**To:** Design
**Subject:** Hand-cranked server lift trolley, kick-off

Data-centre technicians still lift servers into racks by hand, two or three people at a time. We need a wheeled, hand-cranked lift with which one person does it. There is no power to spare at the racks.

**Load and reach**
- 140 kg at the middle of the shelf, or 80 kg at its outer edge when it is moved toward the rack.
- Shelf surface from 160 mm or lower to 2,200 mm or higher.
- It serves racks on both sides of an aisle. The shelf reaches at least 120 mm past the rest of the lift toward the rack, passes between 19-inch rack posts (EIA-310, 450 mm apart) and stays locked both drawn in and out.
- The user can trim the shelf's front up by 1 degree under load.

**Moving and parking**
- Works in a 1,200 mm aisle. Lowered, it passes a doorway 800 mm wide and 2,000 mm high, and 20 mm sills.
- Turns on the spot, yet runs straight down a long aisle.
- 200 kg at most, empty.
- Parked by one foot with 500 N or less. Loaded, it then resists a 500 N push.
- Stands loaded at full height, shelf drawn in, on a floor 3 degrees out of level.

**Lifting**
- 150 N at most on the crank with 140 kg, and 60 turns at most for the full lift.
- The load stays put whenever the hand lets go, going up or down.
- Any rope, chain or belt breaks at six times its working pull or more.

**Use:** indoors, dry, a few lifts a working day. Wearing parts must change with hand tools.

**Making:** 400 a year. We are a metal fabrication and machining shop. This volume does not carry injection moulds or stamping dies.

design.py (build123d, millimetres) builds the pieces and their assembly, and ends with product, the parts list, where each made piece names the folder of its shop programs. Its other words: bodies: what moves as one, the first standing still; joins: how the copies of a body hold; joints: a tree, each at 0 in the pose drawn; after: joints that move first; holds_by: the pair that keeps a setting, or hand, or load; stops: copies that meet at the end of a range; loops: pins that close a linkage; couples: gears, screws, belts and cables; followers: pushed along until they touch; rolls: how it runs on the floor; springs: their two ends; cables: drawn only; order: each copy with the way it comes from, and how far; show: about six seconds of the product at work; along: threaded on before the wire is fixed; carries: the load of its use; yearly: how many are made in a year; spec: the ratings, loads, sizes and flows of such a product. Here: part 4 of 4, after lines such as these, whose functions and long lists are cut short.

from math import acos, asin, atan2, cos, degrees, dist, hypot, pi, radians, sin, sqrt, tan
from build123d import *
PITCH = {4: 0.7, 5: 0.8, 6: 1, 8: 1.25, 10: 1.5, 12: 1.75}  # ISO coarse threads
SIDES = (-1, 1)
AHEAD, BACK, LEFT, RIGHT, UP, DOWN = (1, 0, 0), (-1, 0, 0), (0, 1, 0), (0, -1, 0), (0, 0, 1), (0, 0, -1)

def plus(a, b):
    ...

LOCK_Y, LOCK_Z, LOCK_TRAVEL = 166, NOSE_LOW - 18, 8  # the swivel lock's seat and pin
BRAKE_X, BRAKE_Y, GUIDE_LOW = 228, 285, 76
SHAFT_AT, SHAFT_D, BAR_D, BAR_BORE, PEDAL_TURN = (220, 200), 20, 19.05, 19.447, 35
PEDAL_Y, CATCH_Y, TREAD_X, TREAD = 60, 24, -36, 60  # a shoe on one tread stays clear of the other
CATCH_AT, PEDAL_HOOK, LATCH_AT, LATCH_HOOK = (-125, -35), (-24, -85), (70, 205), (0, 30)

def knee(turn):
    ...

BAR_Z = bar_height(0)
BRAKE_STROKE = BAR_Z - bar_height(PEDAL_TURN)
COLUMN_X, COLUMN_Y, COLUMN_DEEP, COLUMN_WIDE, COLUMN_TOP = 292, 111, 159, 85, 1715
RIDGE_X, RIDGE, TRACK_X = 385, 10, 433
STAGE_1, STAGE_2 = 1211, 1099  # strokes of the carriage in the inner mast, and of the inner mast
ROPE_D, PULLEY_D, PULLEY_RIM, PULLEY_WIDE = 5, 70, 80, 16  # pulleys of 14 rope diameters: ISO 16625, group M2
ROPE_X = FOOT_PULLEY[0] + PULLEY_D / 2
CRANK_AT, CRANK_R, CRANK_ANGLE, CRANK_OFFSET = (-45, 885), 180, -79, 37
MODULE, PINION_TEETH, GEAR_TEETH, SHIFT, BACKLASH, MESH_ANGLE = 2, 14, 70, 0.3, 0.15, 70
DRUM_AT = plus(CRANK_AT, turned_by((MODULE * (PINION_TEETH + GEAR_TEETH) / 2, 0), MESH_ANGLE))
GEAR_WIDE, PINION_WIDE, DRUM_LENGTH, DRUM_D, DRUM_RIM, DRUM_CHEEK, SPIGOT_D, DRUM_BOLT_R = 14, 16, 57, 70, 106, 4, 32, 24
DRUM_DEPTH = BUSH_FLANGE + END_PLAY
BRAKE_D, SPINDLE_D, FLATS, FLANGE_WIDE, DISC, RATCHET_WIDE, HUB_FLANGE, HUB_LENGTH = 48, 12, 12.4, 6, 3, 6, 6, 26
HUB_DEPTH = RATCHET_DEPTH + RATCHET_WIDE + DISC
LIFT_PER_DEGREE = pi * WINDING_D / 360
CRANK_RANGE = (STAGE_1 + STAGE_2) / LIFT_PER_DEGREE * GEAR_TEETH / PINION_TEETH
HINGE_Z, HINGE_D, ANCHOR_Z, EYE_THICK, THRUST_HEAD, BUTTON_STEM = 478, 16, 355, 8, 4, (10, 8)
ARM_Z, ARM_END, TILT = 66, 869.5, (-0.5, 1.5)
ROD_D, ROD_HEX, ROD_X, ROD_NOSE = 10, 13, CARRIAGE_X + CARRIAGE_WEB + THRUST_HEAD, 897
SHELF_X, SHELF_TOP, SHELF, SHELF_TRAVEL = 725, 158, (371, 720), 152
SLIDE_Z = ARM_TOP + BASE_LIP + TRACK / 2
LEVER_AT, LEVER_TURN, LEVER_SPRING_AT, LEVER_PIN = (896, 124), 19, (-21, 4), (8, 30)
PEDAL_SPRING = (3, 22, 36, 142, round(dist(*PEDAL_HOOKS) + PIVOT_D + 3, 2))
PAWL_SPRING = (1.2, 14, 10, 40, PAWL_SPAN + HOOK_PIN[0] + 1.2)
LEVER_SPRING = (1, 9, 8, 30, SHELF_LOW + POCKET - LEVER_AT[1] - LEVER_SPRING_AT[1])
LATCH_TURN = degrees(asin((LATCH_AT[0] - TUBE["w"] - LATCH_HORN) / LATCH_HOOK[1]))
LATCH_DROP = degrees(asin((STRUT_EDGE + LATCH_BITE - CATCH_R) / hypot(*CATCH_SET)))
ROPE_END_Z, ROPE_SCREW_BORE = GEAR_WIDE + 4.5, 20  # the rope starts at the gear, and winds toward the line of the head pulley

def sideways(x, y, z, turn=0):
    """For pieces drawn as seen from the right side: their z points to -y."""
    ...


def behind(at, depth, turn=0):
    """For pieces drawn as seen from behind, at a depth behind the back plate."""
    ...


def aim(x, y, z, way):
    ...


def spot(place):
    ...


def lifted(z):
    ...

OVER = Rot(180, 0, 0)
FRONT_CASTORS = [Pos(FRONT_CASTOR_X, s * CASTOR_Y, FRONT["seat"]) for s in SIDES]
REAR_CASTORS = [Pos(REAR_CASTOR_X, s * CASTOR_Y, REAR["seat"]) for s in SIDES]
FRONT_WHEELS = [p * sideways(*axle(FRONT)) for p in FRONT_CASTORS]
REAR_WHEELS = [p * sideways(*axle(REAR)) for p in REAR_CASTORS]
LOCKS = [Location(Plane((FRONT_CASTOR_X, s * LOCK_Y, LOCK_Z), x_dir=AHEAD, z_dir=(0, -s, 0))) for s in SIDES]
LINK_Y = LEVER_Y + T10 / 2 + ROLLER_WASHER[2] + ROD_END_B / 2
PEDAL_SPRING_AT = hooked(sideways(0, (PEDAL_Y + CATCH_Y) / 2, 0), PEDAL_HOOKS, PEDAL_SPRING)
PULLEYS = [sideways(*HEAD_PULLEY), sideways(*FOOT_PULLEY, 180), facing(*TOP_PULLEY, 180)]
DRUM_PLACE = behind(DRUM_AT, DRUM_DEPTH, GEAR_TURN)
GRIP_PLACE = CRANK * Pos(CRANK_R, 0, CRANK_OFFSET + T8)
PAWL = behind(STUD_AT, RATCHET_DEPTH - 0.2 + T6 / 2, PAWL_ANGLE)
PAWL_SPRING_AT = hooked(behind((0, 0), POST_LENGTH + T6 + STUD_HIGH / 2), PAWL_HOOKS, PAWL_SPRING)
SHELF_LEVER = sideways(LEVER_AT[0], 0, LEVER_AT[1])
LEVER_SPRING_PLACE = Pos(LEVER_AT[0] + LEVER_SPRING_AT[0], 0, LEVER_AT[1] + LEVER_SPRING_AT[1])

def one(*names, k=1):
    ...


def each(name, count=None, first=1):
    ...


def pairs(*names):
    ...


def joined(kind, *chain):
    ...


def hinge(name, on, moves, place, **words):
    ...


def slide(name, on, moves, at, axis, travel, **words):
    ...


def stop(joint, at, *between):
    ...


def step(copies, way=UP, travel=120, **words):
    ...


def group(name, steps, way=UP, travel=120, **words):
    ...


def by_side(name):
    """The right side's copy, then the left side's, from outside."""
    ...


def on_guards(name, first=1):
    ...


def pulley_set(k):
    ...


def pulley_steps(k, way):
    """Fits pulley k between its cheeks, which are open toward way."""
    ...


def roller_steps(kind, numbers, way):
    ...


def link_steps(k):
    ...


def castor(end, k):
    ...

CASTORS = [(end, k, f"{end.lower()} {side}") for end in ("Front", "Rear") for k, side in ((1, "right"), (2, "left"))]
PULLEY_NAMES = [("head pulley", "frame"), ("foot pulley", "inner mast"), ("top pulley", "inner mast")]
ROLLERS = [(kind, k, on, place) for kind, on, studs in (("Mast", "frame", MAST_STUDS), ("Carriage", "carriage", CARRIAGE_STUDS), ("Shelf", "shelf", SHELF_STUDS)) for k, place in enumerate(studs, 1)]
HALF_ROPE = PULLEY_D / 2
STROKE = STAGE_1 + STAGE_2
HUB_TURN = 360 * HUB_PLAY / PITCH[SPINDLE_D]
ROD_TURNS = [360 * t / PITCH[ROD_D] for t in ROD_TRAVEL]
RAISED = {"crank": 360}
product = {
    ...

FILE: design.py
    "joins": [  # all welds are MIG
        *[j for k in (1, 2) for j in (
            *joined("weld", "Rear tube-1", *one("Side rail", "Slope tube", "Leg", "Leg cap", "Gusset", "Castor plate", "Lock lug", k=k)),
            *joined("weld", *one("Castor plate", "Riser", "Gusset", k=k)), *joined("weld", *one("Riser", "Leg cap", k=k)),
            *joined("weld", f"Slope tube-{k}", "Foot plate-1", f"Mast lug-{k}"), *joined("weld", "Bulkhead-1", f"Side rail-{k}", f"Guide tube-{k}"),
            *joined("weld", f"Side rail-{k}", f"Castor pad-{k}", "Rear tube-1", f"Hanger-{k}", "Bulkhead-1"),
            *joined("weld", f"Brace tab-{k}", f"Brace-{k}", f"Brace tab-{k + 2}"), *joined("weld", f"Brake lever-{k}", "Pedal shaft-1"),
            *joined("weld", "Face plate-1", f"Rib-{k}", "Tilt nut-1"), *joined("snap", *one("Boot", "Brake leg", k=k)))],
        *joined("weld", "Foot plate-1", "Bulkhead-1"), *joined("weld", "Rear tube-1", "Latch lug-1"),
        *joined("weld", *one("Catch arm", "Pedal shaft", "Brake pedal", "Brake tread")), *joined("weld", *one("Release pedal", "Release tread")),
        *joined("weld", "Cheek-1", "Back plate-1", "Cheek-2"), *joined("weld", "Cheek-3", "Mast cap-1", "Cheek-4"), *joined("weld", "Foot cheek-1", "Mast foot-1", "Foot cheek-2"),
        *joined("weld", *one("Face plate", "Arm", "Lock bar")),
        *[j for k in (1, 2, 3) for j in joined("press", *pulley_set(k)[:2])],
        *joined("press", "Shaft bush-1", "Bush housing-1"), *joined("press", "Shaft bush-2", "Winch plate-1"), *joined("press", "Drum bush-1", "Drum-1", "Drum bush-2"),
        *joined("press", *one("Thrust button", "Carriage")), *joined("press", *one("Lever grip", "Shelf lever")), *joined("linked", *one("Rope turns", "Drum")),  # the rope's end is held by its set screw and the dead turns
        *[[c, tube, "crimp"] for c, tube in zip(each("Rivet nut", 4), (*pairs("Leg"), "Rear tube-1", "Rear tube-1"))],  # rivet nuts are upset behind the tube's wall
        *[[c, tube, "crimp"] for c, tube in zip(each("Small rivet nut", 8), (*pairs("Side rail") * 2, "Side rail-1", "Rear tube-1", "Rear tube-1", "Side rail-2"))],
        *[one("Circlip", "Pulley pin", k=k) + ["snap"] for k in (1, 2, 3)],
        *[one(f"{end} tyre", f"{end} wheel", k=k) + ["press"] for end, k, _ in CASTORS],  # the castor's maker moulds the tread onto its wheel
    ],

    "joints": [
        *[hinge(f"{name} lock", "frame", f"{name} lock", place) | {"type": "slide", "range": [0, LOCK_TRAVEL], "holds_by": one("Swivel lock body", "Swivel lock pin", k=k)}
          for (_, k, name), place in zip(CASTORS, LOCKS)],  # a quarter turn of the ring parks the pin
        *[hinge(f"{name} swivel", "frame", f"{name} fork", place, **({"after": {f"{name} lock": LOCK_TRAVEL}} if end == "Front" else {}))
          for (end, _, name), place in zip(CASTORS, FRONT_CASTORS + REAR_CASTORS)],
        *[hinge(f"{name} wheel", f"{name} fork", f"{name} wheel", place) for (_, _, name), place in zip(CASTORS, FRONT_WHEELS + REAR_WHEELS)],
        hinge("pedal", "frame", "pedal", sideways(SHAFT_AT[0], 0, SHAFT_AT[1]), range=[0, PEDAL_TURN], holds_by=["Release pedal-1", "Catch pin-1"]),
        *[hinge(name, "pedal", name, sideways(knee(0)[0], s * LINK_Y, knee(0)[1])) for name, s in zip(("right link", "left link"), SIDES)],
        slide("brake", "frame", "brake legs", (BRAKE_X, 0, BAR_Z), DOWN, [0, BRAKE_STROKE]),  # the boots stop at the floor, and the frame's rear rises
        hinge("release", "frame", "latch", sideways(LATCH_AT[0], PEDAL_Y, LATCH_AT[1]), range=[-LATCH_DROP - 0.5, LATCH_TURN]),
        hinge("crank", "frame", "crank", behind(CRANK_AT, 0) * OVER, range=[0, CRANK_RANGE], holds_by=["Pawl-1", "Ratchet wheel-1"]),
        hinge("load brake", "crank", "hub", behind(CRANK_AT, HUB_DEPTH)) | {"type": "screw", "pitch": PITCH[SPINDLE_D], "range": [0, HUB_TURN], "holds_by": ["Crank hub-1", "Friction disc-2"]},
        hinge("grip", "hub", "grip", GRIP_PLACE),
        hinge("drum", "frame", "drum", DRUM_PLACE),
        hinge("pawl", "frame", "pawl", PAWL, range=[-2, 14]),  # it rides on the teeth and has no end stops of its own
        slide("lift", "frame", "carriage", (TRACK_X, 0, ANCHOR_Z), UP, [0, STROKE]),  # the carriage runs in the inner mast; its height counts from the frame
        slide("second stage", "frame", "inner mast", (RIDGE_X, 0, COLUMN_TOP), UP, [0, STAGE_2]),
        *[hinge(name, on, name, place) for (name, on), place in zip(PULLEY_NAMES, PULLEYS)],
        hinge("tilt", "carriage", "arm", sideways(TRACK_X, 0, HINGE_Z), range=TILT),
        hinge("tilt rod", "arm", "tilt rod", aim(ROD_X, 0, ARM_Z, BACK)) | {"type": "screw", "pitch": PITCH[ROD_D], "range": ROD_TURNS},
        slide("shelf", "arm", "shelf", (SHELF_X, 0, SLIDE_Z), LEFT, [-SHELF_TRAVEL, SHELF_TRAVEL], after={**RAISED, "shelf lever": LEVER_TURN},
              holds_by=["Shelf lever-1", "Lock bar-1"]),  # at the very bottom, with the shelf level, two loose strap rings pass 1 above the legs
        hinge("shelf lever", "shelf", "shelf lever", SHELF_LEVER * OVER, range=[0, LEVER_TURN]),
        *[hinge(f"{kind.lower()} roller {k}", on, f"{kind.lower()} roller {k}", place) for kind, k, on, place in ROLLERS],
    ],
    "stops": [
        stop("pedal", 0, "Brake pedal-1", "Rear tube-1"), stop("pedal", PEDAL_TURN, "Brake lever-1", "Bulkhead-1"),
        stop("load brake", 0, "Crank hub-1", "Friction disc-2"), stop("load brake", HUB_TURN, "Crank hub-1", "Crank washer-1"),
        stop("lift", 0, "Carriage roller-1", "Mast foot-1"), stop("lift", STROKE, "Carriage-1", "Mast cap-1"),
        stop("second stage", 0, "Mast foot-1", "Foot plate-1"), stop("second stage", STAGE_2, "Mast foot-1", "Mast stop-1"),
        stop("tilt rod", ROD_TURNS[0], "Rod nut-1", "Tilt nut-1"), stop("tilt rod", ROD_TURNS[1], "Tilt rod-1", "Tilt nut-1"),
        stop("shelf", -SHELF_TRAVEL, "Stop bar-1", "End screw-1"), stop("shelf", SHELF_TRAVEL, "Stop bar-1", "End screw-2"),
        stop("shelf lever", 0, "Shelf lever-1", "Shelf-1"), stop("shelf lever", LEVER_TURN, "Shelf lever-1", "Shelf-1"),
    ],
    "loops": [{"between": [name, "brake legs"], "at": (BRAKE_X, s * LINK_Y, BAR_Z), "axis": LEFT} for name, s in zip(("right link", "left link"), SIDES)],
    "couples": [
        {"follows": "drum", "drive": "crank", "ratio": PINION_TEETH / GEAR_TEETH, "between": ["Drum gear-1", "Pinion shaft-1"]},
        {"follows": "lift", "drive": "drum", "ratio": LIFT_PER_DEGREE, "cable": True},  # a wire rope over three pulleys, which winds on 75, then on 85
    ],
    "followers": [
        {"joint": "second stage", "between": ["Mast cap-1", "Carriage-1"], "toward": -1},
        {"joint": "pawl", "between": ["Pawl-1", "Ratchet wheel-1"], "toward": -1},
        {"joint": "release", "between": ["Release pedal-1", "Catch pin-1"], "toward": -1},
        {"joint": "tilt", "between": ["Tilt rod-1", "Thrust button-1"], "toward": -1},
    ],
    "rolls": {"along": AHEAD, "wheels": [[f"{name} wheel", f"{end} tyre-{k}"] for end, k, name in CASTORS]},
    "springs": [
        {"copy": "Pedal spring-1", "from": ["latch", spot(PEDAL_SPRING_AT)], "to": ["pedal", spot(PEDAL_SPRING_AT * lifted(PEDAL_SPRING[4]))]},
        {"copy": "Pawl spring-1", "from": ["pawl", spot(PAWL_SPRING_AT)], "to": ["frame", spot(PAWL_SPRING_AT * lifted(PAWL_SPRING[4]))]},
        {"copy": "Lever spring-1", "from": ["shelf lever", spot(LEVER_SPRING_PLACE)], "to": ["shelf", spot(LEVER_SPRING_PLACE * lifted(LEVER_SPRING[4]))]},
    ],
    "cables": [{"d": ROPE_D, "finish": "steel", "through": [
        ["drum", spot(DRUM_PLACE * Pos(DRUM_BOLT_R, 0, ROPE_END_Z)), tuple(DRUM_PLACE.x_axis.direction)],
        ["frame", spot(behind(plus(DRUM_AT, (-(DRUM_D + ROPE_D) / 2, 0)), DRUM_DEPTH + ROPE_END_Z + 3 * ROPE_D)), UP],
        *[[on, spot(place * Rot(0, 0, a) * Pos(HALF_ROPE, 0)), tuple((place * Rot(0, 0, a)).y_axis.direction * way)]
          for (_, on), place, angles, way in zip(PULLEY_NAMES, PULLEYS, ((180, 90, 0), (0, 90, 180), (180, 270, 360)), (-1, 1, 1)) for a in angles],
        ["carriage", (ROPE_X, 0, ANCHOR_Z + 60), DOWN]]}],
    "order": [
        step("Foot plate-1"), step(pairs("Mast lug")), step("Bulkhead-1"), *by_side("Slope tube"), *by_side("Side rail"), step("Rear tube-1", BACK),
        step(pairs("Hanger")), step("Latch lug-1"), step(pairs("Castor pad", "Guide tube"), DOWN), step(pairs("Leg"), AHEAD), step(pairs("Leg cap"), AHEAD),
        step(pairs("Gusset"), AHEAD), step(pairs("Riser")), step(pairs("Castor plate")), step(pairs("Lock lug"), DOWN),
        *group("latch", [step("Release pedal-1"), step("Release tread-1"), step("Spring pin-1", RIGHT, 30)], path=[(0, -4, 0), (0, 0, -260)]), step("Latch pivot-1", path=[(0, 60, 0), (0, 0, -260)]),
        *group("pedal", [step("Pedal shaft-1"), step("Brake pedal-1", RIGHT, 200), step("Catch arm-1", LEFT, 200), *by_side("Brake lever"), step("Brake tread-1"), step(["Catch pin-1", "Spring pin-2"], LEFT, 30), step("Catch nut-1", RIGHT, 20),
                         *by_side("Knee washer"), *[s for k, side in enumerate(SIDES, 1) for s in group(f"link {k}", link_steps(k), (0, side, 0), 40)], *by_side("Knee bolt")], DOWN, 260),
        *by_side("Shaft pivot"), step("Pedal spring-1"), step(pairs("Brake leg"), DOWN, 150), step("Cross bar-1", RIGHT, 620), step(pairs("Bar set screw"), DOWN, 30), step(pairs("Boot"), DOWN, 40),
        *[step(castor(end, k), DOWN) for end, k, _ in CASTORS], step(each("Front castor screw")),
        *[s for name in ("Rear castor bolt", "Castor nut") for s in (
            step([*each(name, 2), *each(name, 2, 5)], path=[(0, 0, -20), (-36, 0, 0), (0, 0, -200)]), step([*each(name, 2, 3), *each(name, 2, 7)], DOWN, 200))],
        *[step(one("Swivel lock body", "Swivel lock pin", k=k), (0, -s, 0), 60) for k, s in zip((1, 2), SIDES)],
        *[s for k, (side, way) in enumerate((("Right", LEFT), ("Left", RIGHT))) for s in group(f"{side.lower()} column", [step(f"{side} column-1"), *roller_steps("Mast", range(1 + 5 * k, 6 + 5 * k), way)])],
        step(each("Foot bolt"), AHEAD, 30),
        *group("inner mast", [
            step("Inner mast-1"),
            *group("mast foot", [step("Mast foot-1"), step(pairs("Foot cheek"), DOWN), *pulley_steps(2, DOWN)], DOWN), step(each("Mast foot screw"), DOWN, 30),
            *group("carriage", [
                step("Carriage-1"), step("Thrust button-1", AHEAD),
                *roller_steps("Carriage", (1, 3), RIGHT), *roller_steps("Carriage", (2, 4), LEFT),
                step([*each("Side block", 2, 4), "Anchor block-1"], BACK), step(each("Carriage block screw"), BACK), step(each("Anchor screw"), AHEAD), *roller_steps("Carriage", range(5, 9), BACK),
                *group("arm", [step("Face plate-1"), step(pairs("Rib"), BACK), step("Tilt nut-1", BACK), step("Arm-1", AHEAD), step("Lock bar-1", AHEAD),
                               step("Tilt rod-1", AHEAD, 500), step("Rod nut-1", BACK, 30), step("Rod nut-2", BACK, 30)], AHEAD),
                step("Hinge pin-1", RIGHT, 170), step(pairs("Hinge clip"), UP, 40), step("Carriage cap-1"), step(each("Carriage screw"))], UP, 1750),
            *group("mast cap", [step("Mast cap-1"), step(each("Cheek", 2, 3), DOWN), *pulley_steps(3, DOWN)]), step(each("Mast cap screw"))], UP, 1750),
        *group("back plate", [
            step("Back plate-1"), step(pairs("Cheek"), BACK), *pulley_steps(1, BACK), step("Mast stop-1", AHEAD), step(each("Stop screw"), BACK), *group("bush housing", [step("Bush housing-1"), step("Shaft bush-1", BACK)], BACK), step(each("Housing screw"), BACK),
            step(each("Side block", 3), AHEAD), step(each("Mast block screw"), AHEAD), *roller_steps("Mast", range(11, 17), AHEAD),
            step(each("Post", 4), BACK), step(each("Front post screw"), AHEAD),
            *group("drum", [step("Drum-1"), step("Drum gear-1", AHEAD), step(each("Drum screw"), BACK), step("Drum bush-1", AHEAD), step("Drum bush-2", BACK)], BACK),
            step("Pinion shaft-1", BACK), *group("winch plate", [step("Winch plate-1"), step("Shaft bush-2", AHEAD), step(["Pawl stud-1", "Hook pin-2"], BACK), step("Stud nut-1", AHEAD)], BACK),
            step(each("Rear post screw"), BACK), *[step(c, BACK) for c in ("Brake flange-1", "Friction disc-1", "Ratchet wheel-1", "Friction disc-2")],
            *group("pawl", [step("Pawl-1"), step("Hook pin-1", AHEAD)], BACK), step("Stud clip-1", LEFT, 12), step("Pawl spring-1", BACK),
            step("Crank hub-1", BACK), step("Crank washer-1", BACK), step("Crank screw-1", BACK)], path=[(-13, 0, 0), (0, 0, 1650)]),
        step([*each("Back plate bolt"), *each("Back plate screw")], BACK, 30), step(pairs("Column cap")), step(each("Column cap screw")),
        step("Rope eye-1", path=[(0, 8, 0), (0, 0, 300), (200, 0, 0)]), step("Anchor bolt-1", BACK), step("Rope turns-1", in_place="wound"), step("Rope set screw-1", BACK),
        step("Hatch-1", BACK), step(each("Hatch screw"), BACK, 20),
        step([*each("Rivet nut", 4), *each("Small rivet nut", 4)], UP, 25), *on_guards("Small rivet nut", 5), step("Deck-1"), step(each("Deck screw")),

        *[s for k in (1, 2) for s in group(f"brace {k}", [step(f"Brace-{k}"), step(f"Brace tab-{k}", DOWN), step(f"Brace tab-{k + 2}", AHEAD)], BACK)],
        step(pairs("Brace washer", "Leg washer"), UP, 20), step(pairs("Brace bolt", "Leg screw")), step(each("Brace washer", 2, 3), BACK, 20), step(each("Brace screw"), BACK, 40),
        *by_side("Corner guard"), *on_guards("Guard washer"), *on_guards("Guard screw"),
        step(one("Winch cover", "Upper cover"), BACK, 160), step(each("Cover screw"), BACK, 20),
        *group("crank", [step("Crank arm-1"), step("Crank grip-1", BACK), step("Grip pin-1", BACK), step("Grip nut-1", AHEAD, 20)], BACK), step(each("Hub screw"), BACK),
        *[s for k, side in zip((1, 2), SIDES) for s in (
            *group(f"handle {k}", [step(f"Handle bracket-{k}"), step(f"Handle bar-{k}"), step(f"Handle bracket-{k + 2}")], (0, side, 0)),
            step([*each("Handle screw", 4, 4 * k - 3), *each("Handle screw", 4, 4 * k + 5)], (0, side, 0), 60), step(each("Handle set screw", 2, 2 * k - 1), (0, -side, 0), 15))],
        *group("slide", [step("Slide base-1"), step(each("End screw")), *[s for k, inside, outside in ((1, AHEAD, BACK), (2, BACK, AHEAD)) for s in group(f"roller bar {k}", [
            step(f"Roller bar-{k}"), *roller_steps("Shelf", (2 * k - 1, 2 * k), inside), *[step(one("Guide bolt", "Guide pad", k=n), outside, 40) for n in (2 * k - 1, 2 * k)],
            step(each("Guide nut", 2, 2 * k - 1), inside, 30)], outside)]]), step(each("Base screw")),
        *group("shelf", [
            step("Shelf-1"), step("Stop bar-1", DOWN), step("Lever spring-1", DOWN),
            *group("shelf lever", [step("Shelf lever-1"), step("Lever grip-1", AHEAD), step("Lever pin-1", LEFT), *by_side("Lever block")], DOWN), step(each("Shelf screw")),
            *[step(one("Ring clip", "Strap ring", k=k), DOWN) for k in range(5, 9)], step(each("Shelf clip screw"), DOWN)]),
        step(each("Bar screw")), *[step(one("Ring clip", "Strap ring", k=k), AHEAD, 30) for k in range(1, 5)], step(each("Face clip screw"), AHEAD, 20),
    ],
    "show": [
        {"move": {"roll": 300}, "seconds": 1}, {"move": {"pedal": PEDAL_TURN}, "seconds": 0.6}, {"move": {"crank": CRANK_RANGE}, "seconds": 4, "steady": True},
        {"move": {"shelf lever": LEVER_TURN}, "seconds": 0.3}, {"move": {"shelf": SHELF_TRAVEL}, "seconds": 0.8}, {"move": {"shelf lever": 0}, "seconds": 0.3},
    ],
    "carries": [{"on": ["Shelf-1"], "newtons": 1560}],
    "spec": {"size": [1120, 720, 1725], "grams": 178000, "rated_kg": 159, "mates": [["Shelf-1", "M8"]],
             "loads": [{"on": "Shelf-1", "newtons": 890, "way": DOWN, "at": (SHELF_X, SHELF[1] / 2 - 20, SHELF_TOP)}],  # 91 kg at the edge, also with the shelf slid out
             "work": [{"drive": "crank", "by": "arm", "out": "lift", "travel": STROKE, "newtons": 1560}]},
}
